Hand-over note: sandwich prep refrigerator for a sandwich chain

The customer's cooks build sandwiches at a chilled counter, with ingredients in open pans in front of them and spare stock below. They want one standard counter for every shop, 3,000 a year. Our cost aim is USD 1,200 ex works.

**Food**
- 18 pans, EN 631 GN 1/6, 176 x 162 mm and 100 mm deep.
- NSF/ANSI 7: food at 5 °C or less with the pans open, in a 30 °C kitchen.
- At least 500 litres of cold storage below, gross. Each shelf carries 35 kg, spread evenly.
- Salt, vinegar and spills daily. It is wiped down, not hosed.

**The place it goes into**
- 2,100 mm between the neighbouring units. The end gaps may be used for air.
- 900 mm from the wall to the front edge, air gap included.
- Worktop at 900 mm, within 10 mm, to line up with the neighbours.
- A fixed shelf hangs 1,300 mm above the floor. Nothing may touch it, open or shut.
- An open door may reach at most 650 mm into the aisle, measured from the worktop's edge.
- 115 V, 60 Hz socket on a shared circuit: 5 A running current at most.
- No floor drain.

**Use**
- At least 250 mm of clear worktop in front of the pans, with the pans open. The shops' own 12.7 mm cutting boards slide in there and must not lift.
- Pan covers open with one hand, under 30 N, and stay open.
- Doors close by themselves, but stay open at a right angle while stock is loaded.
- Staff roll the counter out to clean behind it, and it must stand still during work.
- Delivery crews can handle 160 kg without pans.

**Rules**
- Refrigerant with a global warming potential under 150.

**Design reasoning**

**What the brief asks in numbers**

The hard case is a 30 °C kitchen with all pans open. The full counter weighs 171 kg with its pans, plus 18 x 1.6 kg of food and 3 x 35 kg of stock, about 305 kg.

**1. Two rows of pans, in two wells**

One row of 18 pans at 177 mm pitch is 3,186 mm long, against 2,100 mm. Three rows take 492 mm of depth. With 250 mm of work strip, 128 mm behind the pans for the covers and a 50 mm wall gap, that makes 920 mm, over the 900 mm limit. Two rows of nine fit. I split them into wells of ten and eight pans, so each cover stays light. The body is 1,847 x 762 mm.

**2. The machine sits under a step at the rear**

Beside the cabinet, a 250 mm wide condensing unit would bring the width to 2,097 mm, which leaves nothing of the 2,100 mm for its casing and air. So the liner steps up over a rear bay instead. The step costs about 125 litres and leaves 575. The condenser breathes in through the right end and out through the left end and the rear. Rubber bumpers hold the rear vents 50 mm off the wall.

**3. Three doors**

Two doors would each be about 915 mm wide and reach some 850 mm into the aisle. Three doors of 606 mm reach 546 mm. A fourth would add a mullion and a hinge set for nothing.

Each door stands on a bottom pin. A bought spring cartridge of 1.5 N·m at the top closes it and has a detent at 90°. A lug stops it at 100°. A 150 N push at the free edge, 584 mm from the axis, gives 88 N·m. At the lug's 19 mm lever that is 4.6 kN on 10 x 4 mm, or 115 MPa.

**4. Covers that sink into a hood**

A 362 mm cover hinged at the top of the 178 mm hood would rise to 909 + 178 + 362 = 1,449 mm and hit the shelf. I put the pivots 14 mm above the worktop, at the lower corners of triangular cheeks. The cover turns 68°, its rear edge drops inside the hood, and its front edge rises to 1,170 mm. The middle of its panel then lies 36 mm behind the pivot, so weight holds it open. The larger cover weighs about 4.4 kg. Its weight acts 99 mm in front of the pivot and the handle 213 mm, so lifting takes 4.4 x 9.81 x 99 / 213 = 20 N.

The hood's lip slopes forward over the shut cover's rear edge, so drips run over the cover and not into the food.

The end brackets alone would hold a short cutting board at one end only. A folded steel rail in front of the wells therefore laps 11 mm over the boards' rear edges. Its upright stands 6 mm clear of the shut covers, and its foot 2 mm. Its foot is spot-welded to the worktop and sealed with silicone.

**5. One cold-air circuit for pans and stock**

A second circuit for the wells would add a coil, valves and brazing, which the cost aim doesn't allow. Two 120 mm fans draw air up through one coil and into a duct across the whole liner. 35 slots blow at the rear pans below their rims, and 18 in the duct floors feed the shelves.

Fast air above the pans would pull in kitchen air. The duct's top lip therefore shuts off the wells, and only 6 mm holes and the gap at the lip let a little air out over the food. It returns through slots in the wells' front walls.

Walls of 42 to 53 mm of polyurethane pass about 5 m² x 0.023 / 0.045 x 27 K = 69 W. The open pans dominate: I estimate 290 W in all. The bought propane unit gives 400 W at −10 °C. Propane meets the refrigerant limit.

**6. Meltwater without a drain**

A tray under the coil drains through a trap into a 3 litre pan in the machine bay. The compressor's hot gas pipe runs through that pan and evaporates the water. The trap keeps the fans from drawing warm air up the drain.

**7. Steel where it earns its price**

- Liner, worktop, wells, hoods and covers: 304, because salt and vinegar reach them.
- Shell and door skins: 430, which is cheaper. It is also magnetic, so the door gaskets hold on the frame.
- Rear covers: galvanised steel.
- Between warm frame and cold liner: PVC channels, since a continuous steel sheet would carry heat in and sweat.

**8. Castors and shelves**

Four swivel castors rated at 200 kg are bolted under folded rails, with brakes on the front pair. By the usual rule of a third each, one carries 102 kg, and 120 kg castors would do. But on an uneven floor two diagonal castors can carry 152 kg each. If all wheels trail 36 mm the same way, with 583 mm between front and rear castors, one takes 305 x (1/2 + 36 / 583) = 171 kg.

Shelf frames and their cross bars are 8 mm wire. If the thin wires bore on three rigid supports, the cross bar would take five eighths of the load: 215 x 556 / 8 / 50.3 mm³ = 297 MPa. If the front and rear wires took the whole load, each would see 172 N over 555 mm: 172 x 555 / 8 / 50.3 mm³ = 237 MPa, against 355 MPa yield.

**Making, at 3,000 a year**

- Cabinet sheet: laser-cut or turret-punched, then folded. This avoids large press tools. It asks for corner reliefs and bends with a real inside radius.
- PVC channels and gasket retainers: extruded and sawn, so each has one constant section.
- Grips, door caps and bushes: injection moulded, with draft.
- Door inner panels, drip tray and water pan: vacuum-formed, with draft and rounded edges.
- Pipes and shelf frames: bent, with one radius per piece.
- Cabinet insulation: poured in a jig, through holes that are capped afterwards.
- Bought: condensing unit, fans, controller, castors, door closers, gaskets, pans and fasteners.

**Assembly**

1. Weld the shell with its rails and tapped pads. Weld the liner.
2. Set PVC channels, mullion blocks, liner, pipe sleeve and drain. Close with the worktop, its wells and its board rail, then foam.
3. Bolt on the castors.
4. Fit electrics, condensing unit, drip tray, suction line, coil, water pan, hot gas pipe and drain trap. Braze and leak-test.
5. Fit the fan housing, ducts and fan hood, with the lips pushed up towards the ceiling. Wire, evacuate, charge and close the rear.
6. Fit shelves, then the foamed doors.
7. Fit bars, pans, hoods, covers and board brackets. Test earth, insulation and pull-down. Then take out the pans, their bars and the three shelves, and pack them by themselves.

**Check against the brief**

| Target | Verdict |
|---|---|
| Cost USD 1,200 | Not costed: quotes are needed before release. Served by one cooling circuit, 430 for the shell, and folding without press tools |
| 18 GN 1/6 pans | Met, 10 + 8 |
| 5 °C, pans open, 30 °C | To be tested. Estimated load 290 W against 400 W, but about 380 W if the duct lips sit 0.9 mm low, so they need a seal strip, which the model lacks |
| 500 litres | Met, 575 gross |
| 35 kg a shelf | Met by calculation, 297 MPa at most |
| Salt, vinegar, wiping | Met by 304 at the pans, worktop and liner. Open for the shelves, whose painted S355 rusts where it chips: they need a proven coating. The 430 doors can stain if salt stays on them and would need 304 skins, and the machine bay is vented and not hose-proof |
| 2,100 mm wide | Met, 1,856 over the mains switch and the bracket screws |
| 900 mm deep | Met, 812 with bumpers |
| Worktop 900 ± 10 mm | 909 as drawn, but not shown with tolerances. Only 1 mm is left, so the castors may be no higher than 115 mm, and the rails or the cabinet must be lowered by whatever the tolerances add up to |
| Under 1,300 mm | Met, 1,170 with covers open |
| Door reach 650 mm | Met, 546 |
| 115 V, 5 A | Met: 290 W of electrical input / 115 V = 2.5 A, or 4.2 A at the power factor of about 0.6 usual for such small motors |
| No floor drain | To be tested. The pan should evaporate about 2 litres a day, but a humid day's meltwater isn't calculated yet and must be |
| 250 mm strip | Met, 251 in front of the board rail, if a jig places the rail within 1 mm. The shut covers alone would leave 269 |
| 12.7 mm board | Met for a board that reaches an end of the worktop, with 13.5 mm under the bracket there and under the rail at its rear edge. Missed for a short board between two others: only its rear edge is held, and its front can be pulled up 250 x 0.8 / 11 = 18 mm. A hold for it that leaves the strip clear has still to be worked out, and the model has none. The rail adds an edge to wipe |
| Covers under 30 N, stay open | Met, 20 N |
| Doors close, hold at 90° | To be tested with the gaskets |
| Rolls, stands still | Two brakes. To be tested on uneven floors, where one castor can carry 171 kg of its rated 200 kg |
| 160 kg without pans | Not shown: 159 kg by calculation, partly from estimated weights. It would be 165 kg with the three loose shelves, 1.7 kg each, and the seven pan bars, 0.14 kg each, so these travel with the pans: 165 - 3 x 1.7 - 7 x 0.14 = 159 kg. The castors are counted at 1 kg each. Only 1 kg is left, so they must be weighed before they are settled, and so must the first counter. If it is over, the covers must travel apart too, the larger at 4.4 kg |
| Refrigerant | Met, propane has a potential of about 3 against 150 |

A trade-off I accept: the covers have no seal. Three more points stay open. The water pan can't come out for cleaning, because the brazed hot gas pipe lies in it: the two must be redrawn so that they part. The unheated mullions may mist in a humid kitchen, and need a heater behind their faces. The right door can brush the middle one if that is held hard against its stop, so the lug must stop the doors a few degrees earlier.

design.py (build123d, millimetres) builds the pieces and their assembly, and ends with product, the parts list, where each made piece names the folder of its shop programs. Its other words: bodies: what moves as one, the first standing still; joins: how the copies of a body hold; joints: a tree, each at 0 in the pose drawn; flexible: thin and springy; stops: copies that meet at the end of a range; cables: drawn only; order: each copy with the way it comes from, and how far; show: about six seconds of the product at work; carries: the load of its use; yearly: how many are made in a year; spec: the ratings, loads, sizes and flows of such a product. Part 1 of 3:

FILE: design.py
"""Three-door sandwich prep refrigerator with 18 sixth-size pans."""
from itertools import pairwise
from math import asin, atan2, cos, degrees, hypot, radians, sin, sqrt

from build123d import *


# Cabinet datum: the middle of the lower edge of the front frame
WIDTH, DEPTH, BODY_H = 1847, 762, 779
OVERHANG, SKIRT, SKIRT_R, FLANGE, SEAM = 76, 48, 2, 25, 0.2
FOIL, THIN, THICK, PLATE = 0.5, 0.8, 1.2, 3  # sheet gauges
LONG_R, COVE = 4, 10  # inside radius of the full-length bends, and of the liner's coves
SIDE_X, BACK_Y = WIDTH / 2 - THICK, DEPTH - OVERHANG - THICK
SOFFIT_Z, SHELL_TOP = BODY_H - SKIRT, BODY_H - SKIRT / 2
OPEN_W, SILL_Z, HEAD_Z, LAP = 516, 50, 664, 16  # door openings
FRAME_Y, LINER_BACK, CEILING_Z = 46, 640, 724
STEP_Y, STEP_Z, BAY_Y, BAY_Z = 358, 304, 404, 258  # liner step over the machine bay
BREAKER_LEG, BREAKER_WALL = 12, 2
VENT, VENT_PITCH, VENT_COUNT, VENT_AT = (36, 8), (45, 20), (5, 11), (562, 128)
PILOT, CLEAR = 2.7, 4  # holes for ST3.5 screws
POUR_D, POUR_PITCH, POUR_Z, BLEED_D, BLEED_PITCH, BEAD, BEAD_TOP = 25, 900, 600, 3, (880, 420), 6, 500  # foam holes and sealant

# Doors: datum in the middle of the lower front edge
DOOR_W, DOOR_H, DOOR_T, DOOR_R, DOOR_PITCH = 606, 704, 48, 14, 617
DOOR_Y, DOOR_Z = -60, 5
DOORS = [(-DOOR_PITCH, -1), (0, 1), (DOOR_PITCH, 1)]  # middle, hinge side
LINER_X, MULLION_W = DOOR_PITCH + OPEN_W / 2, DOOR_PITCH - OPEN_W
GRIP_W, GRIP_H, GRIP_BAR, GRIP_LEG, GRIP_WALL = 330, 107, 22, (15, 11), 2.4
GRIP_X, GRIP_Z, FLAP_W, FLAP_L, FLAP_ANGLE = 84, 560, 312, 97, 17
POCKET_W, POCKET_H = FLAP_W - 3, FLAP_L + 1
BARB, BARB_PITCH, BARBS = 0.8, 68, 5
PANEL_T, GROOVE_W, GROOVE_D, GROOVE_R, MOUTH, MOUTH_T = 1.6, 13, 7.5, 12, 4, 1.5
GASKET, GASKET_W, GASKET_T = (538, 636), 20, 14  # its middle line and section
CAP_T, CAP_H, SOCKET_D, SOCKET_H, DRAFT = 2.5, 12, 18, 18, 0.6
CAP_Y = DOOR_T - THIN - PANEL_T
PIVOT_X, PIVOT_Y, SWING = 281, 22, 100
CLOSER_L, CLOSER_FLANGE, CLOSER_SCREWS, HUB, HUB_PLAY, LUG = 130, 4, (30, 110), 9, 2, (14, 24)
CLOSER_PLATE, CLOSER_PLATE_X = (240, 30), 134
HINGE_Z, HINGE_T, HINGE_W, HINGE_DROP, HINGE_PITCH, PLATE_W, PLATE_T = 723, 4, 90, 19, 70, 22, 5
HINGE_EDGE, HINGE_SLOT = 8.3, (8.5, 5.5)  # the edge that the closer's lug meets, and the slots that align the door
ARM = -DOOR_Y - PIVOT_Y  # from the hinge axis to the front frame
FOOT_T, FOOT_W, FOOT_Y = 6, 30, 52  # lower hinge bracket
PIN_D, PIN_L, PIN_COLLAR, PIN_SEAT, BUSH_FLANGE = 12, 20, 16, 8, 3
BADGE, BADGE_AT = (134, 46, 2), (143, 80)

# Wells, hoods and lids: datum on the worktop
PAN, PAN_PITCH, PAN_RIM = (176, 162, 100), (177, 164), 13  # EN 631 GN 1/6
WELL_Y, WELL_W, WELL_D, WELL_RIM, LEDGE = 391, 334, 38, 20, 15
BAR_W, BAR_NOTCH = 25, 5
WELL_L = {n: n * PAN_PITCH[0] + 5 for n in (5, 4)}
HOOD_W = {n: length + 66 for n, length in WELL_L.items()}
HOOD_INSET, HOOD_H, HOOD_TOP, LIP = 32, 178, 157, 12
HOOD_NOSE = 20  # the hood's lip slopes forward, and laps over the shut lid
WELL_X = {5: HOOD_INSET + (HOOD_W[5] - WIDTH) / 2, 4: (WIDTH - HOOD_W[4]) / 2 - HOOD_INSET}
SLOT, SLOT_PITCH, SLOT_Z = (36, 5), (48, 12), -17
SLOT_GROUPS = {5: [(-310, 2), (0, 6), (310, 2)], 4: [(-177, 2), (0, 2), (177, 2)]}
RETURN_GROUPS = {5: [(0, 16)], 4: [(0, 13)]}  # in the front walls
THROAT_GAP, DUCT = 3, 20  # air rises behind each well and falls in front of it
THROAT_W = WELL_W + 2 * DUCT
THROAT_H = BODY_H - THICK - CEILING_Z - THIN
AXLE_Y, AXLE_Z, LID_GAP, SHOULDER, LID_BUSH = 457, 14, 7, 8, 10
CHEEK_T, CHEEK_FOOT, CHEEK_SCREW = 2, (171, 224), (-14, 185)
LID_L, LID_LIP, LID_AXLE, LID_FOAM = 362, 20, (239, -112), 10
LID_W = {n: width - 2 * (CHEEK_T + LID_GAP) for n, width in HOOD_W.items()}
HANDLE_D, HANDLE_W, HANDLE_H, HANDLE_R, HANDLE_Y, HANDLE_THREAD = 8, 128, 32, 12, 70, 10
HANDLE_PLATE = (160, 30)
SCREW_DROP, HOOD_PITCH = 12, 330
BRACKET_L, BRACKET_Y, BRACKET_PITCH, BOARD_T = 150, 84, 100, 13.5
BOARD_RAIL_Y, BOARD_RAIL_L, BOARD_LIP, BOARD_FOOT = 186, 1820, 11, 13  # leaves 251 of clear worktop, and room for the shut lids

# Castors: 200 kg each, so that two diagonal ones carry the filled counter
WHEEL_D, WHEEL_W, CASTOR_H, TRAIL, FORK_W, FORK_T = 80, 35, 115, 36, 40, 3
CASTOR_X, CASTOR_YS, CASTOR_PLATE, CASTOR_HOLES, PEDAL_AT = 834, (46, 629), (85, 100), (60, 80), (-52, -30)
RAIL_W, RAIL_H, PAD_W, PAD_T = 94, 15, 76, 8
GROUND = CASTOR_H + RAIL_H

# Shelves
SHELF_W, SHELF_D, SHELF_PITCH, SHELF_R, SHELF_SEAM, FRAME_D = 564, 434, 578, 12, 60, 8
WIRE_D, WIRE_PITCH, WIRES = 4, 31, 17
POST_W, POST_CROWN, POST_H, POST_L, POST_Z, POST_X = 30, 14, 8, 175, 345, 273
POST_SLOT, POST_PITCH, POST_SLOTS = (2.5, 13), 25, 6
CLIP_T, CLIP_REACH, CLIP_SEAT, CLIP_PLAY = 2, 7, 3, 3
CLIP_Z = POST_Z + POST_L / 2 - (POST_PITCH + POST_SLOT[1]) / 2
SHELF_Y = FRAME_Y + 2 * THIN + POST_H + CLIP_REACH + SHELF_D / 2

# Evaporator and air ducts
COIL_Y, COIL_Z, FIN, FIN_T, FIN_PITCH, FIN_HOLE, FINS = 574, 438, (120, 70), 0.15, 3.2, 9.7, 160
TUBE_D, TUBE_WALL, TUBE_PITCH, PIPE_D, PIPE_WALL, SOCKET = 9.52, 0.75, 32, 8, 0.7, 10
COIL_X = ((FINS - 1) * FIN_PITCH + FIN_T) / 2
TUBE_END, HAIRPIN_X, BEND_LEG, TUBE_Z = 280, 266, 20, COIL_Z + TUBE_PITCH / 2
PLATE_H, PLATE_SCREWS, GROMMET_D, GROMMET_Z = 215, 160, 8, 55
HOUSING_X, HOUSING_H, HOUSING_SCREWS, INTAKE_Z = 390, 245, 160, 69
HOUSING_Y = SHELF_Y + SHELF_D / 2 + CLIP_REACH + POST_H
FAN_S, FAN_T, FAN_HOLES, FAN_BORE, FAN_X, GUARD_T = 120, 38, 105, 115, 125, 1.6
DUCT_Y, DUCT_Z, DUCT_SLOPE, DUCT_LAP, OUTLET_Z, OUTLET_PITCH = 560, 527, (560, 588), 30, 680, 45
DUCT_LIP, METER_D, METER_Y, METER_PITCH = 30, 6, 570, 90  # the lip laps under the ceiling; its holes meter the air over the pans
DUCT_L, DUCT_X = LINER_X - HOUSING_X - 1, (LINER_X + HOUSING_X) / 2

# Pipes, drain and condensing unit
SLEEVE_AT, SLEEVE_D, SLEEVE_WALL, SLEEVE_Z, SLEEVE_L, LEADS_AT = (-335, COIL_Y), 48, 2, 252, 70, (-346, 568)
SUCTION_AT, LIQUID_AT = [(-330, COIL_Y + s * TUBE_PITCH / 2) for s in (1, -1)]
ACCUMULATOR_D, ACCUMULATOR_L, ACCUMULATOR_Z, REDUCER_D, REDUCER_Z = 30, 80, 350, 6.5, 370
CAPILLARY_D, CAPILLARY_WALL, RUN_X, RUN_Y, RUN_Z, RUN_R, LAGGING_D = 2, 0.6, -650, 470, 215, 20, 32
CAPILLARY_Z, DRIER_Y = RUN_Z + (PIPE_D + CAPILLARY_D) / 2 + 0.02, 500
TRAY, TRAY_FALL, WATER_PAN, WATER_PAN_AT, FORMED_T, FORM_DRAFT, BED = (744, 138, 26), 5, (340, 200, 50), (50, 520), 2, 5, 0.1
TRAY_Y = LINER_BACK - TRAY[1] / 2
WATER_PAN_T, DIMPLE_D, DIMPLE_H, DIMPLE_PITCH, DIMPLE_HOLE = 2.2, 24, 6.5, 160, 27  # the water pan's formed wall and its dimples
DRAIN_AT, DRAIN_D, DRAIN_WALL, DRAIN_L, TRAP_PITCH = (0, COIL_Y), 16, 1.5, 80, 45
DRAIN_Z = STEP_Z + FORMED_T - DRAIN_L
LOOP_D, LOOP_R, LOOP_PITCH, LOOP_X, LOOP_Z = 6, 15, 50, (-80, 160, 190), (12, 101)
UNIT_AT, UNIT, UNIT_HOLES, UNIT_FAN = (485, 542), (430, 250, 220), (260, 220), (105, 115)
STUB_X = UNIT_AT[0] - UNIT[0] / 2  # the mouths of the unit's four pipes

# Rear covers and electrics
COVER_W, END_COVER_W, COVER_H, COVER_Z, COVER_SCREWS, RIVET_D, RIVET_L, RIVET_HEAD = 1400, 192, 278, 143, (660, 258), 7, 16, 1
END_COVER_X, COVER_Y = (COVER_W + END_COVER_W) / 2 + 2, BACK_Y - THIN + RIVET_HEAD + THICK
BOX_X, BOX_Z, BOX_STUDS, GLAND_AT, LOOM_AT, BUSHING_D = -701.5, 150, [(-800, 560), (-800, 500)], (-725, 630), (425, 213), 14
CONTROLLER, CONTROLLER_AT, CONTROLLER_L = (71, 29), (610, 205), 60
SWITCH, SWITCH_AT, SWITCH_L, SWITCH_TABS, ROCKER_Z = (28.5, 22), (530, 205), 17, [(0, -5.5), (0, 5.5), (10, -5.5), (10, 5.5)], 1.1
FUSE_AT, FUSE_L, BLOCK_AT, BLOCK_HOLES, THERMOMETER_AT = (475, 205), 42, (-790, 205), 62, (110, 600)
HOUSING_STUD, LINER_STUD, RING_T, RING_L = (560, 500), (-370, 520), 0.75, 17
LOOM_CLIPS, BAND_X, BAND_Z, BAND_LEGS = [(x, LOOM_AT[1]) for x in (-620, -380, 100)], -12, 5.2, 2.4

LOW = (Align.CENTER, Align.CENTER, Align.MIN)
HIGH = (Align.CENTER, Align.CENTER, Align.MAX)
CUT = Mode.SUBTRACT
WAYS = (-1, 1)


def lid_angle(y, z):
    """The slope of the lid at which its point y, z lies on the worktop."""
    y, z = y - LID_AXLE[0], z - LID_AXLE[1]
    return degrees(atan2(z, abs(y)) + asin(AXLE_Z / hypot(y, z)))


LID_SHUT, LID_OPEN = lid_angle(0, -LID_LIP), -lid_angle(LID_L, -LIP)


def folded(plane, points, t, start, end, radii=None):
    """Bent sheet. The points trace one face, and the metal lies to their left; start and end lie across the plane."""
    corners = [Vector(p) for p in points]
    lefts = [Vector(0, 0, 1).cross(b - a).normalized() for a, b in pairwise(corners)]
    other = [p + (a + b) * t / (1 + a.dot(b)) for p, a, b in zip(corners, lefts[:1] + lefts, lefts + lefts[-1:])]
    turns = [(r, a.cross(b).Z > 0) for r, (a, b) in zip(radii or [t] * len(lefts), pairwise(lefts))]
    way = sum(plane.z_dir)
    with BuildPart() as strip:
        with BuildSketch(plane.offset(way * start)):
            with BuildLine():
                FilletPolyline(*corners, radius=[r + t * left for r, left in turns])
                FilletPolyline(*other, radius=[r + t * (not left) for r, left in turns])
                Line(corners[0], other[0])
                Line(corners[-1], other[-1])
            make_face()
        extrude(amount=end - start, dir=plane.z_dir * way)
    return strip.part


def boxed(t, radius, corners, lengthwise, crosswise):
    """Two bent strips, along x and along y, that cross to form a box with a relief at each corner."""
    size = 2 * radius + 3 * t
    with BuildPart() as box:
        for strip, relief in (lengthwise, (size, 2 * WIDTH, size)), (crosswise, (2 * WIDTH, size, size)):
            with BuildPart():
                add(strip)
                with Locations(*corners):
                    Box(*relief, mode=CUT)
    return box.part


def slab(corners, half):
    """A section along x; each corner is y, z and its radius."""
    with BuildPart() as block:
        with BuildSketch(Plane.YZ) as section:
            Polygon(*[corner[:2] for corner in corners], align=None)
            for y, z, radius in corners:
                if radius:
                    fillet(section.vertices().sort_by_distance((y, z, 0))[0], radius)
        extrude(amount=half, both=True)
    return block.part


def bent(points, d, radius, wall=None):
    """Rod or tube, bent to one radius at each point."""
    with BuildPart() as rod:
        with BuildLine() as path:
            FilletPolyline(*points, radius=radius)
        with BuildSketch(Plane(points[0], z_dir=Vector(points[1]) - Vector(points[0]))):
            Circle(d / 2)
            if wall:
                Circle(d / 2 - wall, mode=CUT)
        sweep(path=path.wire())
    return rod.part


def ring(d, bore, length):
    with BuildPart() as tube:
        Cylinder(d / 2, length, align=LOW)
        Hole(bore / 2)
    return tube.part


def grid(pitch_x, pitch_y, nx, ny, x=0, y=0):
    return [(x + (i - (nx - 1) / 2) * pitch_x, y + (j - (ny - 1) / 2) * pitch_y) for i in range(nx) for j in range(ny)]


PIVOTS = [x + side * PIVOT_X for x, side in DOORS]
TOP_PLATES = [x + side * (PIVOT_X - HINGE_EDGE - HINGE_W / 2) for x, side in DOORS]
TOP_SCREWS = [p for x in TOP_PLATES for p in grid(HINGE_PITCH, 0, 2, 1, x, HINGE_Z - HINGE_DROP)]
FOOT_SCREWS = [p for x in PIVOTS for p in grid(0, HINGE_PITCH, 1, 2, x, FOOT_Y)]
HOOD_SCREWS = [p for x in WELL_X.values() for p in grid(HOOD_PITCH, 0, 3, 1, x, BODY_H - SCREW_DROP)]
CHEEK_SCREWS = [(x + s * (HOOD_W[n] / 2 + CHEEK_SCREW[0]), AXLE_Y + CHEEK_SCREW[1]) for n, x in WELL_X.items() for s in WAYS]
BRACKET_SCREWS = grid(BRACKET_PITCH, 0, 2, 1, BRACKET_Y, BODY_H - SCREW_DROP)
REAR_SCREWS = grid(*COVER_SCREWS, 3, 2, 0, COVER_Z) + grid(2 * END_COVER_X, COVER_SCREWS[1], 2, 2, 0, COVER_Z)
BUMPERS = [REAR_SCREWS[1], REAR_SCREWS[5]]
POUR_HOLES, SOFFIT_HOLE = grid(POUR_PITCH, 0, 2, 1, 0, POUR_Z), (0, -OVERHANG / 2)
DUCT_FEET = grid(DUCT_L - 3 * DUCT_LAP, 0, 2, 1, 0, DUCT_Z - 10)
DUCT_SCREWS = [(s * x, DUCT_Z + 11) for x in (FAN_X + 95, HOUSING_X + DUCT_LAP / 2) for s in WAYS]
LINER_SCREWS = [*grid(2 * COIL_X + LAP + 4, PLATE_SCREWS, 2, 2, 0, COIL_Z),
                *grid(2 * HOUSING_X + LAP, HOUSING_SCREWS, 2, 2, 0, STEP_Z + HOUSING_H / 2)]
DUCT_FIXINGS = [(s * DUCT_X + x, z) for s in WAYS for x, z in DUCT_FEET]
BLOCK_SCREWS = grid(BLOCK_HOLES, 0, 2, 1, *BLOCK_AT)
UNIT_BOLTS = grid(*UNIT_HOLES, 2, 2, *UNIT_AT)
FAN_BOLTS = [p for x in (-FAN_X, FAN_X) for p in grid(FAN_HOLES, FAN_HOLES, 2, 2, x, COIL_Y)]
CASTORS = [(x, y) for y in CASTOR_YS for x in (-CASTOR_X, CASTOR_X)]


def pierce(plane, points, d, reach=5):
    """Holes through a sheet that lies in the plane."""
    with BuildPart() as holes:
        with Locations(plane), Locations(*points):
            Cylinder(d / 2, 2 * reach)
    return holes.part


def wall_at(y):
    return Plane.XZ.offset(-y)


# ---- Shell ----

def make_base():
    x, rear, inset = SIDE_X - THIN, BACK_Y - THIN, THICK + SEAM
    with BuildPart() as base:
        add(boxed(THICK, LONG_R, grid(2 * x, rear - THIN, 2, 2, 0, BACK_Y / 2),
                  folded(Plane.YZ, [(THIN, SILL_Z), (THIN, 0), (rear, 0), (rear, FLANGE)], THICK, inset - x, x - inset, [LONG_R] * 2),
                  folded(Plane.XZ, [(-x, LAP), (-x, 0), (x, 0), (x, LAP)], THICK, THIN + inset, rear - inset, [LONG_R] * 2)))
        add(pierce(Plane.XY, FOOT_SCREWS, 5.5), mode=CUT)
        add(pierce(Plane.XY, [GLAND_AT], BUSHING_D), mode=CUT)
        add(pierce(Plane.XY, UNIT_BOLTS, 6.6), mode=CUT)
        add(pierce(Plane.XY, grid(DIMPLE_PITCH, 0, 2, 1, *WATER_PAN_AT), DIMPLE_HOLE), mode=CUT)
        add(pierce(wall_at(rear), REAR_SCREWS[::2], RIVET_D), mode=CUT)
    return base.part


def make_castor_rail():
    with BuildPart() as rail:
        x = RAIL_W / 2
        add(folded(Plane.XZ, [(-x, RAIL_H), (-x, 0), (x, 0), (x, RAIL_H)], PLATE, -6, BACK_Y - 4))
        add(pierce(Plane.XY, [p for y in CASTOR_YS for p in grid(*CASTOR_HOLES, 2, 2, 0, y)], 9), mode=CUT)
    return rail.part


def make_drilled_plate(size, t, holes, d):
    with BuildPart() as plate:
        with BuildSketch():
            RectangleRounded(*size, 3)
            with Locations(*holes):
                Circle(d / 2, mode=CUT)
        extrude(amount=t)
    return plate.part


def make_castor_pad():
    """Tapped M8, inside the rail."""
    return make_drilled_plate((PAD_W, CASTOR_PLATE[1]), PAD_T, grid(*CASTOR_HOLES, 2, 2), 8)


def make_side(side):
    """Datum on the outer face. The left one has the controls in place of its upper vents."""
    with BuildPart() as panel:
        add(folded(Plane.XY, [(LINER_X - SIDE_X, 0), (0, 0), (0, BACK_Y), (-FLANGE, BACK_Y)], THIN, 0, SHELL_TOP))
        with Locations((0, 0, HEAD_Z + LAP)):  # the stile ends under the hinge
            Box(200, 5 * THIN, 200, align=LOW, mode=CUT)
        with BuildSketch(Plane.YZ):
            with Locations(*[(y, z) for y, z in grid(*VENT_PITCH, *VENT_COUNT, *VENT_AT) if side > 0 or z < BOX_Z - LIP]):
                SlotOverall(*VENT)
            if side < 0:
                for at, size in (CONTROLLER_AT, CONTROLLER), (SWITCH_AT, SWITCH):
                    with Locations(at):
                        Rectangle(*size)
                with Locations(FUSE_AT):
                    Circle(6.1)
        extrude(amount=-THIN, mode=CUT)
    return panel.part if side > 0 else panel.part.mirror(Plane.YZ)


def make_back():
    """Back, roof and front wall of the machine bay in one."""
    foot, rear, x = THICK + THIN, BACK_Y - THIN, SIDE_X - 2 * THIN
    with BuildPart() as back:
        add(folded(Plane.YZ, [(BAY_Y + LIP, foot), (BAY_Y, foot), (BAY_Y, BAY_Z), (rear, BAY_Z), (rear, SHELL_TOP)], THIN, -x, x, [LONG_R] * 3))
        with Locations((-x, BAY_Y), (x, BAY_Y)):  # clears the base's flanges
            Box(10, 4 * LIP, 2 * LAP + 2, mode=CUT)
        add(pierce(Plane.XY.offset(BAY_Z), [SLEEVE_AT], SLEEVE_D + 0.4), mode=CUT)
        add(pierce(Plane.XY.offset(BAY_Z), [DRAIN_AT], DRAIN_D + 0.4), mode=CUT)
        for points, d in (REAR_SCREWS[1::2], RIVET_D), (POUR_HOLES, POUR_D), (grid(*BLEED_PITCH, 3, 2, 0, (BAY_Z + SHELL_TOP) / 2), BLEED_D):
            add(pierce(wall_at(rear), points, d), mode=CUT)
        add(pierce(wall_at(BAY_Y), BLOCK_SCREWS + LOOM_CLIPS, PILOT), mode=CUT)
    return back.part


def make_baffle():
    """Keeps the bay's warm air from the condenser's inlet."""
    height = BAY_Z - THICK
    with BuildPart() as baffle:
        add(folded(Plane.XZ, [(LIP, height), (0, height), (0, 0), (LIP, 0)], THIN, BAY_Y + LIP + 1, BACK_Y - 2 * LONG_R))
        with Locations((THIN / 2, (BAY_Y + BACK_Y) / 2 - 1, height / 2)):
            Box(THIN, BACK_Y - BAY_Y - 4, height - LIP)
        with Locations((0, UNIT_AT[1], UNIT[2] / 2)):
            Box(10, UNIT[1] - 46, UNIT[2] - 20, mode=CUT)
    return baffle.part

def make_control_box():
    """Floor and wall that part the mains terminals from the wet machine bay."""
    x, roof = THIN + THICK - SIDE_X, BAY_Z - THICK
    section = [(x, BOX_Z - LIP), (x, BOX_Z), (BOX_X, BOX_Z), (BOX_X, roof), (BOX_X + LIP, roof)]
    with BuildPart() as box:
        add(folded(Plane.XZ, section, THICK, BAY_Y + LONG_R, BACK_Y - LONG_R - 2))
        add(pierce(Plane.XY.offset(BOX_Z), BOX_STUDS, 5.5), mode=CUT)
        add(pierce(Plane.XY.offset(BOX_Z), [GLAND_AT], 16.2), mode=CUT)
        add(pierce(Plane.YZ.offset(BOX_X), [LOOM_AT], BUSHING_D), mode=CUT)
    return box.part


def make_top_rail():
    front, x = THICK - OVERHANG, SIDE_X - 2 * THIN
    with BuildPart() as rail:
        add(folded(Plane.YZ, [(front, SOFFIT_Z + LAP), (front, SOFFIT_Z), (THIN, SOFFIT_Z), (THIN, HEAD_Z)], THICK, -x, x, [LONG_R] * 2))
        add(pierce(Plane.XZ, TOP_SCREWS, 5.5), mode=CUT)
        add(pierce(Plane.XY.offset(SOFFIT_Z), [SOFFIT_HOLE], POUR_D), mode=CUT)
    return rail.part


def make_mullion_face():
    with BuildPart() as face:
        Box(MULLION_W, HEAD_Z - SILL_Z + 2 * LAP, THIN, align=LOW)
    return face.part


def make_hinge_plate():
    """Tapped M5 and buried in the foam."""
    return make_drilled_plate((HINGE_W, PLATE_W), PLATE_T, grid(HINGE_PITCH, 0, 2, 1), 5)

def make_breaker(length, depth):
    """PVC channel that parts the cold liner from the shell."""
    with BuildPart() as breaker:
        with BuildSketch(Plane.YZ):
            Rectangle(depth, BREAKER_LEG, align=(Align.MIN, Align.MAX))
            with Locations((BREAKER_WALL, -BREAKER_WALL)):
                Rectangle(depth - 2 * BREAKER_WALL, BREAKER_LEG, align=(Align.MIN, Align.MAX), mode=CUT)
        extrude(amount=length / 2, both=True)
    return breaker.part


BREAKERS = {"rail": (2 * (LINER_X + BREAKER_LEG), FRAME_Y - THIN - THICK), "jamb": (HEAD_Z - SILL_Z, FRAME_Y), "end": (THROAT_W, THROAT_H),
            **{n: (length + 2 * (THROAT_GAP + BREAKER_LEG), THROAT_H) for n, length in WELL_L.items()}}

# ---- Liner and insulation ----


def make_liner():
    section = [(LINER_BACK, CEILING_Z), (LINER_BACK, STEP_Z), (STEP_Y, STEP_Z), (STEP_Y, SILL_Z), (FRAME_Y, SILL_Z), (FRAME_Y, SILL_Z - BREAKER_LEG)]
    with BuildPart() as liner:
        add(folded(Plane.YZ, section, THIN, -LINER_X, LINER_X, [COVE, COVE, COVE, THIN]))
        add(pierce(Plane.XY.offset(STEP_Z), [SLEEVE_AT], SLEEVE_D + 0.4), mode=CUT)
        add(pierce(Plane.XY.offset(STEP_Z), [DRAIN_AT], DRAIN_D + 0.1), mode=CUT)
        add(pierce(wall_at(LINER_BACK), LINER_SCREWS + DUCT_FIXINGS, PILOT), mode=CUT)
    return liner.part


def make_cove_seal():
    """Two beads of silicone round off the corners at the liner's ends."""
    course = [(LINER_X, y, z) for y, z in ((FRAME_Y + 3, SILL_Z), (STEP_Y, SILL_Z), (STEP_Y, STEP_Z), (LINER_BACK, STEP_Z), (LINER_BACK, BEAD_TOP))]
    with BuildPart() as seal:
        with BuildLine() as path:
            FilletPolyline(*course, radius=[COVE, COVE + THIN, COVE])
        with BuildSketch(Plane(course[0], x_dir=(-1, 0, 0), z_dir=(0, 1, 0))):
            Rectangle(BEAD, BEAD, align=Align.MIN)
            with Locations((BEAD + 0.5, BEAD + 0.5)):
                Circle(BEAD, mode=CUT)
        sweep(path=path.wire())
        mirror(about=Plane.YZ)
    return seal.part


LINER_OUTLINE = [(FRAME_Y + THIN, SILL_Z - THIN, 0), (STEP_Y + THIN, SILL_Z - THIN, COVE + THIN), (STEP_Y + THIN, STEP_Z - THIN, COVE),
                 (LINER_BACK + THIN, STEP_Z - THIN, COVE + THIN), (LINER_BACK + THIN, CEILING_Z + THIN, 0), (FRAME_Y + THIN, CEILING_Z + THIN, 0)]


def make_liner_end():
    return slab(LINER_OUTLINE, THIN / 2)


def make_ceiling():
    with BuildPart() as ceiling:
        add(folded(Plane.YZ, [(LINER_BACK + THIN, THIN), (FRAME_Y, THIN), (FRAME_Y, HEAD_Z + 1 - CEILING_Z)], THIN, -LINER_X, LINER_X))
        for n, x in WELL_X.items():
            with Locations((x, WELL_Y)):
                Box(WELL_L[n] + 2 * THROAT_GAP, THROAT_W, 10, mode=CUT)
    return ceiling.part


def make_mullion_back():
    return folded(Plane.YZ, [(0, HEAD_Z - SILL_Z + LAP), (0, 0), (LAP, 0)], THIN, -MULLION_W / 2, MULLION_W / 2)


def plate_rooms():
    """What the hinge plates and their screws keep free of foam."""
    with BuildPart() as rooms:
        with Locations(*[(x, FOOT_Y) for x in PIVOTS]):
            Box(PLATE_W, HINGE_W, 2 * LIP)
        with Locations(*[(x, 0, CEILING_Z + THIN) for x in TOP_PLATES]):
            Box(HINGE_W, 2 * LIP, CEILING_Z - HEAD_Z, align=HIGH)
    return rooms.part


def make_cabinet_foam():
    front, bay, rear = THIN + THICK, BAY_Y - THIN, BACK_Y - 2 * THIN
    with BuildPart() as foam:
        add(slab([(front, THICK, LONG_R), (bay, THICK, 0), (bay, BAY_Z + THIN, LONG_R + THIN), (rear, BAY_Z + THIN, LONG_R),
                  (rear, CEILING_Z + THIN, 0), (front, CEILING_Z + THIN, 0)], SIDE_X - THIN))
        add(slab(LINER_OUTLINE, LINER_X + THIN), mode=CUT)
        with Locations((0, 0, SILL_Z - BREAKER_LEG)):  # door openings
            Box(BREAKERS["rail"][0], 2 * (FRAME_Y + THIN), BODY_H, align=LOW, mode=CUT)
        add(plate_rooms(), mode=CUT)
        add(pierce(Plane.XY.offset(STEP_Z), [SLEEVE_AT], SLEEVE_D + 0.1, STEP_Z), mode=CUT)
        add(pierce(Plane.XY.offset(STEP_Z), [DRAIN_AT], DRAIN_D + 0.1, STEP_Z), mode=CUT)
        add(pierce(wall_at(rear), REAR_SCREWS[1::2], RIVET_D, RIVET_L), mode=CUT)
        add(pierce(wall_at(LINER_BACK), DUCT_FIXINGS, PILOT, 6), mode=CUT)
    return foam.part


def make_top_foam():
    nose, front, rear, under, top = 2 * THICK - OVERHANG, THIN + THICK, BACK_Y - 2 * THIN, CEILING_Z + THIN, BODY_H - THICK
    with BuildPart() as foam:
        add(slab([(nose, SOFFIT_Z + THICK, LONG_R), (front, SOFFIT_Z + THICK, LONG_R + THICK), (front, under, 0), (rear, under, 0),
                  (rear, top, 0), (nose, top, 0)], SIDE_X - THIN))
        chamfer(foam.faces().sort_by(Axis.Z)[-1].edges(), LONG_R / 2)
        head = HEAD_Z + BREAKER_LEG  # behind the top rail
        add(slab([(front, head, 0), (FRAME_Y, head, 0), (FRAME_Y, under, 2 * THIN), (FRAME_Y + 5, under, 0), (front, SOFFIT_Z, 0)], LINER_X + BREAKER_LEG))
        add(plate_rooms(), mode=CUT)
        for n, x in WELL_X.items():
            with Locations((x, WELL_Y, top)):
                Box(BREAKERS[n][0], THROAT_W + 2 * BREAKER_LEG, 2 * THROAT_H, mode=CUT)
    return foam.part


def make_mullion_foam():
    with BuildPart() as foam:
        Box(MULLION_W - 2 * BREAKER_LEG, FRAME_Y, HEAD_Z - SILL_Z, align=(Align.CENTER, Align.MIN, Align.MIN))
    return foam.part


def make_sleeve():
    return ring(SLEEVE_D, SLEEVE_D - 2 * SLEEVE_WALL, SLEEVE_L)


# ---- Worktop, wells, hoods and lids ----

def make_worktop():
    x, front, rear, inset = WIDTH / 2, -OVERHANG, DEPTH - OVERHANG, THICK + SEAM
    with BuildPart() as top:
        add(boxed(THICK, SKIRT_R, grid(WIDTH, DEPTH, 2, 2, 0, (front + rear) / 2),
                  folded(Plane.YZ, [(rear, -SKIRT), (rear, 0), (front, 0), (front, -SKIRT)], THICK, inset - x, x - inset, [SKIRT_R] * 2),
                  folded(Plane.XZ, [(x, -SKIRT), (x, 0), (-x, 0), (-x, -SKIRT)], THICK, front + inset, rear - inset, [SKIRT_R] * 2)))
        for n, well in WELL_X.items():
            with Locations((well, WELL_Y)):
                Box(WELL_L[n] + 4, WELL_W + 4, 10, mode=CUT)
        add(pierce(Plane.XY, CHEEK_SCREWS, PILOT), mode=CUT)
        add(Pos(Z=-BODY_H) * pierce(wall_at(rear), HOOD_SCREWS, PILOT), mode=CUT)
        add(Pos(Z=-BODY_H) * pierce(Plane.YZ, BRACKET_SCREWS, PILOT, WIDTH), mode=CUT)
    return top.part


def make_corner_weld():
    """Fills the bend relief and the seam at a corner of the worktop, and is ground flush."""
    relief, inset = SKIRT_R + 1.5 * THICK, THICK + SEAM
    with BuildPart() as weld:
        Box(relief, relief, SKIRT, align=Align.MAX)
        fillet(weld.edges().filter_by(Axis.Z).sort_by_distance((0, 0, 0))[0], THICK)
        for turn in 0, -90:  # follows both bends
            with Locations(Rot(Z=turn)):
                add(slab([(0, 0, SKIRT_R + THICK), (-10, 0, 0), (-10, -SKIRT, 0), (0, -SKIRT, 0)], 10), mode=Mode.INTERSECT)
        with Locations((-THICK, -THICK, -THICK), (-inset, 1, -relief), (1, -inset, -relief)):
            Box(10, 10, SKIRT, align=Align.MAX, mode=CUT)
    return weld.part


def make_well_wall(length, groups=()):
    """One side of a well, with its mitred rim."""
    with BuildPart() as wall:
        add(folded(Plane.YZ, [(0, -WELL_D - LEDGE), (0, THIN), (-WELL_RIM, THIN)], THIN, THIN - length / 2, length / 2 - THIN))
        with BuildSketch():
            Polygon((-length / 2 - WELL_RIM, -WELL_RIM), (length / 2 + WELL_RIM, -WELL_RIM), (length / 2 + 3, -3), (-length / 2 - 3, -3), align=None)
        extrude(amount=THIN)
        if groups:
            with BuildSketch(Plane.XZ):
                with Locations(*[p for x, count in groups for p in grid(*SLOT_PITCH, count, 2, x, SLOT_Z)]):
                    SlotOverall(*SLOT)
            extrude(amount=THIN, mode=CUT)
    return wall.part


def make_ledge(length, bars=0):
    """Angle that is spot-welded inside a well; a notch keeps each pan bar in its place."""
    with BuildPart() as ledge:
        add(folded(Plane.YZ, [(LEDGE, 0), (0, 0), (0, -LEDGE)], THICK, -length / 2, length / 2))
        for at in grid(PAN_PITCH[0], 0, bars, 1, 0, LEDGE):
            with Locations(at):
                Box(BAR_W + 1, 2 * BAR_NOTCH, 10, mode=CUT)
    return ledge.part


LEDGE_L = {"end": WELL_W - 2, **{n: length - 2 * LEDGE - 2 for n, length in WELL_L.items()}}


def make_pan_bar():
    """Lies on the ledges between two columns of pans."""
    x, y = BAR_W / 2, WELL_W / 2 - LEDGE + BAR_NOTCH - 1
    with BuildPart() as bar:
        add(folded(Plane.XZ, [(x, -LIP), (x, THICK), (-x, THICK), (-x, -LIP)], THICK, -y, y))
        Box(2 * x - 7, WELL_W - 3, THICK, align=LOW)
    return bar.part


HOOD_REAR = DEPTH - OVERHANG - AXLE_Y + THICK
HOOD_FRONT = HOOD_REAR - HOOD_TOP
HOOD_EDGE = (HOOD_FRONT - HOOD_NOSE, HOOD_H - LIP)


def make_hood(n):
    """Datum under the middle of the lid's axis."""
    x = HOOD_W[n] / 2 - CHEEK_T
    with BuildPart() as hood:
        add(folded(Plane.YZ, [(HOOD_REAR, -2 * SCREW_DROP), (HOOD_REAR, HOOD_H), (HOOD_FRONT, HOOD_H), HOOD_EDGE], THICK, -x, x))
        add(pierce(wall_at(HOOD_REAR), grid(HOOD_PITCH, 0, 3, 1, 0, -SCREW_DROP), CLEAR), mode=CUT)
    return hood.part


def make_cheek(side):
    """End of a hood, which slopes forward to the lid's pivot. Datum on the outer face."""
    with BuildPart() as cheek:
        with Locations((-CHEEK_T / 2, 0)):
            add(slab([(-AXLE_Z, 0, 0), (HOOD_REAR, 0, 0), (HOOD_REAR, HOOD_H, 2 * THICK), (HOOD_FRONT, HOOD_H, 2 * THICK),
                      (*HOOD_EDGE, 0), (-AXLE_Z, AXLE_Z + 4, LIP)], CHEEK_T / 2))
        with Locations((0, CHEEK_FOOT[0] - CHEEK_T)):  # bend relief
            Box(10, HOOD_TOP, 5 * CHEEK_T, align=(Align.CENTER, Align.MIN, Align.CENTER), mode=CUT)
        add(folded(Plane.XZ, [(-FLANGE, 0), (0, 0), (0, LIP)], CHEEK_T, *CHEEK_FOOT))  # foot
        add(pierce(Plane.XY, [CHEEK_SCREW], CLEAR), mode=CUT)
        add(pierce(Plane.YZ, [(0, AXLE_Z)], 6.2), mode=CUT)
    return cheek.part if side > 0 else cheek.part.mirror(Plane.YZ)


HANDLE_SCREWS = grid(HANDLE_W, 0, 2, 1, 0, HANDLE_Y)


def make_lid(n):
    """Datum in the middle of the upper front edge."""
    x, inset, apex = LID_W[n] / 2, THIN + SEAM, LID_AXLE[1] - 13
    with BuildPart() as cheeks:
        add(folded(Plane.XZ, [(x, apex), (x, 0), (-x, 0), (-x, apex)], THIN, inset, LID_L - inset))
        with BuildSketch(Plane.YZ) as cheek:
            Polygon((inset, 0), (inset, 1 - LID_LIP), (LID_AXLE[0] + 2, apex), (LID_L - inset, -LIP), (LID_L - inset, 0), align=None)
            fillet(cheek.vertices().sort_by(Axis.Y)[0], 12)
            with Locations(LID_AXLE):
                Circle(LID_BUSH / 2 + 0.15, mode=CUT)
        extrude(amount=x, both=True, mode=Mode.INTERSECT)
    with BuildPart() as lid:
        add(boxed(THIN, THIN, grid(2 * x, LID_L, 2, 2, 0, LID_L / 2),
                  folded(Plane.YZ, [(LID_L, -LIP), (LID_L, 0), (0, 0), (0, -LID_LIP)], THIN, inset - x, x - inset), cheeks.part))
        add(pierce(Plane.XY, HANDLE_SCREWS, 4.5), mode=CUT)
    return lid.part


def make_lid_liner(n):
    x, z = LID_W[n] / 2 - THIN - 0.3, -THIN - LID_FOAM - FOIL
    return folded(Plane.YZ, [(THIN, -2.5 * THIN), (THIN, z), (LID_L - THIN, z), (LID_L - THIN, -2.5 * THIN)], FOIL, -x, x)


def make_lid_foam(n):
    """."""
    with BuildPart() as foam:
        with BuildSketch():
            with Locations((0, LID_L / 2)):
                RectangleRounded(LID_W[n] - 6, LID_L - 6, 5)
            with Locations((0, HANDLE_Y)):
                RectangleRounded(HANDLE_PLATE[0] + 4, HANDLE_PLATE[1] + 4, 5, mode=CUT)
        extrude(amount=LID_FOAM)
    return foam.part


def make_handle_plate():
    """Spreads the handle's load inside the lid."""
    return make_drilled_plate(HANDLE_PLATE, PLATE, grid(HANDLE_W, 0, 2, 1), 4.5)


HANDLE_PATH = [(-HANDLE_W / 2, 0, 0), (-HANDLE_W / 2, 0, HANDLE_H), (HANDLE_W / 2, 0, HANDLE_H), (HANDLE_W / 2, 0, 0)]


def make_lid_handle():
    with BuildPart() as handle:
        add(bent(HANDLE_PATH, HANDLE_D, HANDLE_R))
        for d, depth in (4, HANDLE_THREAD), (3.3, HANDLE_THREAD + 2):  # M4
            add(pierce(Plane.XY, grid(HANDLE_W, 0, 2, 1), d, depth), mode=CUT)
    return handle.part


def make_board_bracket():
    """Takes the end of a 12.7 mm cutting board."""
    with BuildPart() as bracket:
        add(folded(Plane.XZ, [(THICK, -20), (THICK, BOARD_T + THICK), (-16, BOARD_T + THICK)], THICK, -BRACKET_L / 2, BRACKET_L / 2))
        fillet(bracket.edges().filter_by(Axis.Z).group_by(Axis.X)[0] + bracket.edges().filter_by(Axis.X).group_by(Axis.Z)[0], 4)
        add(pierce(Plane.YZ, grid(BRACKET_PITCH, 0, 2, 1, 0, -SCREW_DROP), CLEAR), mode=CUT)
    return bracket.part


def make_board_rail():
    """Laps over the rear edges of the boards. Datum on the worktop, where they meet the rail."""
    with BuildPart() as rail:
        add(folded(Plane.YZ, [(-BOARD_LIP, BOARD_T), (0, BOARD_T), (0, 0), (BOARD_FOOT, 0)], THICK, -BOARD_RAIL_L / 2, BOARD_RAIL_L / 2))
        fillet(rail.edges().filter_by(Axis.Z).group_by(Axis.Y)[0], 4)
    return rail.part


# ---- Doors; side is 1 for a hinge on the right ----

PANEL_PLACE = Pos(0, DOOR_T - THIN, DOOR_H / 2) * Rot(X=90)
FLAP_TIP = (FLAP_L * sin(radians(FLAP_ANGLE)), FLAP_L * cos(radians(FLAP_ANGLE)))


def make_door_skin(side):
    x, pocket = DOOR_W / 2, -side * GRIP_X
    section = [(LAP - x, DOOR_T), (-x, DOOR_T), (-x, 0), (x, 0), (x, DOOR_T), (x - LAP, DOOR_T)]
    with BuildPart() as skin:
        add(folded(Plane.XY, section, THIN, 0, DOOR_H, [THIN, DOOR_R, DOOR_R, THIN]))
        with Locations((pocket, 0, GRIP_Z - 3)):
            Box(FLAP_W + 3, 10, POCKET_H + 3, align=LOW, mode=CUT)
        flap = [(FLAP_TIP[0], GRIP_Z + FLAP_TIP[1]), (0, GRIP_Z), (0, GRIP_Z - 10)]  # leans in, as the floor of the pocket
        add(folded(Plane.YZ, flap, THIN, pocket - FLAP_W / 2, pocket + FLAP_W / 2))
    return skin.part


def make_barb(roof):
    """A rib on the grip's roof, which catches behind the skin."""
    back, seat, tip, length = THIN + 0.1, POCKET_H - 0.1, POCKET_H + BARB, 18
    with BuildPart() as barb:
        add(slab([(0, roof - 1, 0), (length, roof - 1, 0), (2, tip, 0), (back, tip, 0), (back, seat, 0), (0, seat, 0)], 2))
        with BuildSketch():
            Trapezoid(1.8, length, 89, align=(Align.CENTER, Align.MIN))
        extrude(amount=GRIP_H, mode=Mode.INTERSECT)
    return barb.part


def make_grip():
    """Datum on the door's face, at the root of the flap."""
    top, roof = GRIP_H - 6, FLAP_TIP[1] - 0.5
    under = (Align.CENTER, Align.MAX)
    upper, lower = [GRIP_W / 2 - leg for leg in GRIP_LEG]
    with BuildPart() as grip:
        with BuildSketch(Plane.XZ) as pocket:  # roof and cheeks
            with Locations((0, roof)):
                Rectangle(POCKET_W + 2 * GRIP_WALL, roof - 3, align=under)
            with Locations((0, roof - GRIP_WALL)):
                Rectangle(POCKET_W, roof, align=under, mode=CUT)
            fillet(pocket.vertices().group_by(Axis.Y)[1], 1.5)
        extrude(amount=FLAP_TIP[0], dir=(0, 1, 0), taper=1)
        split(bisect_by=Plane((0, 0, 0), z_dir=(0, -FLAP_TIP[1], FLAP_TIP[0])))
        with BuildSketch(Plane.XZ) as bezel:
            with Locations((0, top)):
                Rectangle(GRIP_W, GRIP_H, align=under)
            Polygon((-lower, top - GRIP_H), (lower, top - GRIP_H), (upper, top - GRIP_BAR), (-upper, top - GRIP_BAR), align=None, mode=CUT)
            corners = bezel.vertices().group_by(Axis.Y)
            fillet(corners[2], 12)
            fillet(corners[0] + corners[1], 4)
        extrude(amount=3)
        fillet(grip.faces().sort_by(Axis.Y)[0].edges(), 2)
        with GridLocations(BARB_PITCH, 0, BARBS, 1):
            add(make_barb(roof))
    return grip.part


def bead(width, height, radius):
    """A closed rib along the gasket's middle line."""
    with BuildPart() as rib:
        with BuildSketch():
            RectangleRounded(GASKET[0] + width, GASKET[1] + width, GROOVE_R + width / 2)
            RectangleRounded(GASKET[0] - width, GASKET[1] - width, GROOVE_R - width / 2, mode=CUT)
        extrude(amount=height, taper=FORM_DRAFT)
        fillet(rib.faces().sort_by(Axis.Z)[-1].edges(), radius)
    return rib.part


def make_door_panel():
    """Inner panel with a groove for the gasket's retainers."""
    with BuildPart() as panel:
        Box(DOOR_W - 4, DOOR_H, PANEL_T, align=LOW)
        add(bead(GROOVE_W + 2 * PANEL_T, GROOVE_D + PANEL_T, 2 + PANEL_T))
        add(bead(GROOVE_W, GROOVE_D, 2), mode=CUT)
    return panel.part


def both_halves(half):
    return half + [(-y, z) for y, z in reversed(half)]


RETAINER = both_halves([(GROOVE_W / 2 - 2.6, GROOVE_D), (GROOVE_W / 2 - 0.6, GROOVE_D - 2), (GROOVE_W / 2 - 0.1, 0),
                        (MOUTH / 2, 0), (MOUTH / 2, MOUTH_T), (MOUTH, MOUTH_T), (MOUTH, GROOVE_D - 2)])

DART = both_halves([(MOUTH / 2 - 0.2, 0), (MOUTH / 2 - 0.2, MOUTH_T + 0.1), (MOUTH - 0.8, MOUTH_T + 0.1), (0.8, GROOVE_D - 3)])
RETAINER_L = [length - 2 * GROOVE_R for length in GASKET]
RETAINER_AT = [[Pos(Y=s * GASKET[1] / 2) for s in WAYS], [Pos(X=s * GASKET[0] / 2) * Rot(Z=90) for s in WAYS]]


def make_strip(section, length):
    """An extruded profile: a retainer, whose lips hold the barbs of the gasket's dart, or that dart."""
    return slab([(y, z, 0) for y, z in section], length / 2)


CAP_HOLES = [(0, SOCKET_D, SOCKET_H), *[(x, 5.5, CAP_T) for x in CLOSER_SCREWS]]


def make_door_cap(side):
    """Closes a door at the top; turned over, it closes a door of the other hand at the bottom."""
    with BuildPart() as cap:
        with BuildSketch() as outline:
            with Locations((0, THIN)):
                Rectangle(DOOR_W - 2 * THIN, CAP_Y - THIN - 0.05, align=(Align.CENTER, Align.MIN))
            fillet(outline.vertices().group_by(Axis.Y)[0], DOOR_R)
        extrude(amount=-CAP_H, taper=1)
        with BuildSketch(Plane.XY.offset(-CAP_T)):
            offset(outline.sketch, -2.2)
        extrude(amount=-CAP_H, taper=-1, mode=CUT)
        with BuildSketch():
            with Locations((side * PIVOT_X, PIVOT_Y)):
                Circle(SOCKET_D / 2 + CAP_T)
        extrude(amount=-SOCKET_H, taper=1)
        fillet(cap.faces().filter_by_position(Axis.Z, -CAP_T - 0.01, -CAP_T + 0.01).sort_by(SortBy.AREA)[-1].edges(), 0.8)
        for x, d, depth in CAP_HOLES:
            with BuildSketch():
                with Locations((side * (PIVOT_X - x), PIVOT_Y)):
                    Circle(d / 2)
            extrude(amount=-depth, taper=DRAFT, mode=CUT)
    return cap.part


CLOSER_HOLES = [(CLOSER_PLATE_X - x, 0) for x in CLOSER_SCREWS]


def make_closer_plate():
    """Tapped M5 and bonded under the top cap, it leads the stop's torque into the door."""
    return make_drilled_plate(CLOSER_PLATE, PLATE_T, CLOSER_HOLES, 5)

def make_door_foam(side):
    """."""
    with BuildPart() as foam:
        with BuildSketch(Plane.XY.offset(CAP_H)) as outline:
            with Locations((0, THIN)):
                Rectangle(DOOR_W - 2 * THIN, CAP_Y - THIN, align=(Align.CENTER, Align.MIN))
            fillet(outline.vertices().group_by(Axis.Y)[0], DOOR_R)
        extrude(amount=DOOR_H - 2 * CAP_H)
        with BuildSketch(Plane.YZ.offset(-side * GRIP_X)):  # behind the flap
            Polygon((0, GRIP_Z - 3), (FLAP_TIP[0] + 4, GRIP_Z + POCKET_H + 2), (0, GRIP_Z + POCKET_H + 2), align=None)
        extrude(amount=FLAP_W / 2 + 2, both=True, mode=CUT)
        add(PANEL_PLACE * bead(GROOVE_W + 2 * PANEL_T, GROOVE_D + PANEL_T, 2 + PANEL_T), mode=CUT)
        for z, depth, d in (DOOR_H, CLOSER_L, SOCKET_D), (DOOR_H, SOCKET_H, SOCKET_D + 5), (0, PIN_L + 4, SOCKET_D + 5):
            add(pierce(Plane.XY.offset(z), [(side * PIVOT_X, PIVOT_Y)], d, depth), mode=CUT)
    return foam.part


def make_badge():
    with BuildPart() as badge:
        with BuildSketch():
            RectangleRounded(*BADGE[:2], 6)
        extrude(amount=BADGE[2])
    return badge.part


def make_top_hinge(side):
    """Datum on the hinge axis. The square hole holds the closer's spindle."""
    inner = -HINGE_EDGE - HINGE_W
    with BuildPart() as hinge:
        add(folded(Plane.YZ, [(ARM + THIN, -HINGE_DROP - 9), (ARM + THIN, 0), (20, 0)], HINGE_T, inner, -HINGE_EDGE))
        with BuildSketch() as arm:
            Polygon((inner, 20), (-45, 6), (-8, -15), (0, 0), (-HINGE_EDGE, 10), (-HINGE_EDGE, 20), align=None)
            with Locations((-2, -2)):
                Circle(15)
            Rectangle(HUB + 0.4, HUB + 0.4, mode=CUT)
        extrude(amount=-HINGE_T)
        with BuildSketch(wall_at(ARM + THIN)):
            with Locations(*grid(HINGE_PITCH, 0, 2, 1, inner + HINGE_W / 2, -HINGE_DROP)):
                SlotOverall(*HINGE_SLOT)
        extrude(amount=HINGE_T, mode=CUT)
    return hinge.part if side > 0 else hinge.part.mirror(Plane.YZ)


def make_foot_hinge():
    """Under the door."""
    x, end = FOOT_W / 2, ARM + FOOT_Y + HINGE_W / 2
    with BuildPart() as hinge:
        with BuildSketch() as outline:
            Polygon((-10, -10), (10, -10), (x, ARM), (x, end), (-x, end), (-x, ARM), align=None)
            fillet(outline.vertices(), 8)
            Circle(PIN_SEAT / 2, mode=CUT)
            with Locations(*grid(0, HINGE_PITCH, 1, 2, 0, ARM + FOOT_Y)):
                Circle(5.5 / 2, mode=CUT)
        extrude(amount=-FOOT_T)
    return hinge.part


PIN_STEPS = [(PIN_SEAT - 0.2, -FOOT_T - 2, 0), (PIN_COLLAR, 0, DOOR_Z - BUSH_FLANGE), (PIN_D - 0.2, DOOR_Z - BUSH_FLANGE, PIN_L)]


def make_pivot_pin():
    """Welded from below, where it stands out of the foot hinge."""
    with BuildPart() as pin:
        for d, low, high in PIN_STEPS:
            with Locations((0, 0, low)):
                Cylinder(d / 2, high - low, align=LOW)
        ends = pin.faces().sort_by(Axis.Z)
        chamfer(ends[0].edges() + ends[-1].edges(), 0.5)
    return pin.part


def make_door_bush():
    """The door's weight holds its flange on the pin's collar."""
    with BuildPart() as bush:
        with BuildSketch():
            Circle(SOCKET_D / 2 - 0.1)
        extrude(amount=SOCKET_H, taper=DRAFT)
        Cylinder(SOCKET_D / 2 + 3, BUSH_FLANGE, align=HIGH)
        with BuildSketch(Plane.XY.offset(-BUSH_FLANGE)):
            Circle(PIN_D / 2)
        extrude(amount=SOCKET_H + BUSH_FLANGE, taper=-DRAFT, mode=CUT)
        chamfer(bush.faces().sort_by(Axis.Z)[0].inner_wires().edges(), 0.6)
    return bush.part


# ---- Shelves ----

def make_post():
    w, c = POST_W / 2, POST_CROWN / 2
    with BuildPart() as post:
        add(folded(Plane.XY, [(w, THIN), (c, THIN), (c, POST_H), (-c, POST_H), (-c, THIN), (-w, THIN)], THIN, -POST_L / 2, POST_L / 2))
        with BuildSketch(wall_at(POST_H)):
            with GridLocations(0, POST_PITCH, 1, POST_SLOTS):
                Rectangle(*POST_SLOT)
        extrude(amount=THIN, mode=CUT)
    return post.part


def make_shelf_clip():
    """Datum where it lies on the lower edge of a slot; the hook is behind the post's crown, and the notch takes a shelf's corner bend."""
    hook, tip = -THIN - 0.3, CLIP_REACH + FRAME_D / 2 + CLIP_PLAY
    with BuildPart() as clip:
        with BuildSketch() as outline:
            Polygon((0, 0), (0, -18), (4, -18), (tip + 4, -2), (tip + 4, 7), (tip, 7), (tip, CLIP_SEAT), (2, CLIP_SEAT), (2, 7),
                    (-5.5, 7), (-5.5, -5), (hook - 1.5, -5), (hook, 0), align=None)
        extrude(amount=CLIP_T)
    return clip.part


SHELF_PATH = [(SHELF_W / 2, SHELF_SEAM + SEAM, 0), *[(i * SHELF_W / 2, j * SHELF_D / 2, 0) for i, j in ((1, 1), (-1, 1), (-1, -1), (1, -1))], (SHELF_W / 2, SHELF_SEAM, 0)]


def make_shelf_frame():
    # the seam is closed by a butt weld, which is left out
    return bent(SHELF_PATH, FRAME_D, SHELF_R)


def make_rod(d, length):
    with BuildPart() as rod:
        Cylinder(d / 2, length)
    return rod.part


# ---- Evaporator, pipes and drain ----

TUBES = grid(TUBE_PITCH, TUBE_PITCH, 4, 2)


def make_fins():
    with BuildPart() as fins:
        with BuildSketch(*[Plane.XY.offset(k * FIN_PITCH) for k in range(FINS)]):
            Rectangle(*FIN)
        extrude(amount=FIN_T)
        with Locations(*TUBES):  # collars
            Cylinder(FIN_HOLE / 2 + FIN_T, 2 * COIL_X, align=LOW)
            Cylinder(FIN_HOLE / 2, 2 * COIL_X, align=LOW, mode=CUT)
    return fins.part


def make_coil_plate():
    front, rear = HOUSING_Y + 2 - COIL_Y, LINER_BACK - COIL_Y
    with BuildPart() as plate:
        add(folded(Plane.XY, [(LAP + 4, rear), (0, rear), (0, front)], THICK, -PLATE_H / 2, PLATE_H / 2))
        add(pierce(Plane.YZ, TUBES, FIN_HOLE), mode=CUT)
        add(pierce(Plane.YZ, grid(0, 2 * GROMMET_Z, 1, 2, LEADS_AT[1] - COIL_Y), GROMMET_D), mode=CUT)
        add(pierce(wall_at(rear), grid(0, PLATE_SCREWS, 1, 2, LAP / 2 + 2), CLEAR), mode=CUT)
    return plate.part


def make_u_tube(d, wall, leg):
    r = TUBE_PITCH / 2
    with BuildPart() as tube:
        with BuildLine():
            Line((leg, r), (0, r))
            ThreePointArc((0, r), (-r, 0), (0, -r))
            Line((0, -r), (leg, -r))
        with BuildSketch(Plane((leg, r, 0), z_dir=(1, 0, 0))):
            Circle(d / 2)
            Circle(d / 2 - wall, mode=CUT)
        sweep()
    return tube.part


HAIRPIN_LEG = TUBE_END + HAIRPIN_X


def make_hairpin():
    """Drawn as expanded: the stock tube slides into the fins' collars, and pressure then swells it until it grips them."""
    d = FIN_HOLE + 0.02
    bore = sqrt(d ** 2 - 4 * TUBE_WALL * (TUBE_D - TUBE_WALL))  # the section keeps its area
    return make_u_tube(d, (d - bore) / 2, HAIRPIN_LEG)


def coil_end(x, y, z):
    """From a tube of the top row, out and down."""
    return [(SOCKET - TUBE_END, y, TUBE_Z), (x, y, TUBE_Z), (x, y, z)]


OUTLET_PATH, INLET_PATH = coil_end(*SUCTION_AT, ACCUMULATOR_Z + ACCUMULATOR_L - SOCKET), coil_end(*LIQUID_AT, REDUCER_Z)
RUN = [(RUN_X, SUCTION_AT[1]), (RUN_X, RUN_Y)]
SUCTION_PATH = [(*SUCTION_AT, ACCUMULATOR_Z + SOCKET), *[(x, y, RUN_Z) for x, y in (SUCTION_AT, *RUN, (STUB_X + SOCKET, RUN_Y))]]
CAPILLARY_PATH = [(*LIQUID_AT, REDUCER_Z + 2 * SOCKET), *[(x, y, CAPILLARY_Z) for x, y in (
    LIQUID_AT, (SUCTION_AT[0] - 70, SUCTION_AT[1]), *RUN, (STUB_X - 70, RUN_Y), (STUB_X - 30, DRIER_Y), (STUB_X + SOCKET, DRIER_Y))]]
PASSES = [y for _, y in grid(0, LOOP_PITCH, 1, 4, *WATER_PAN_AT)]
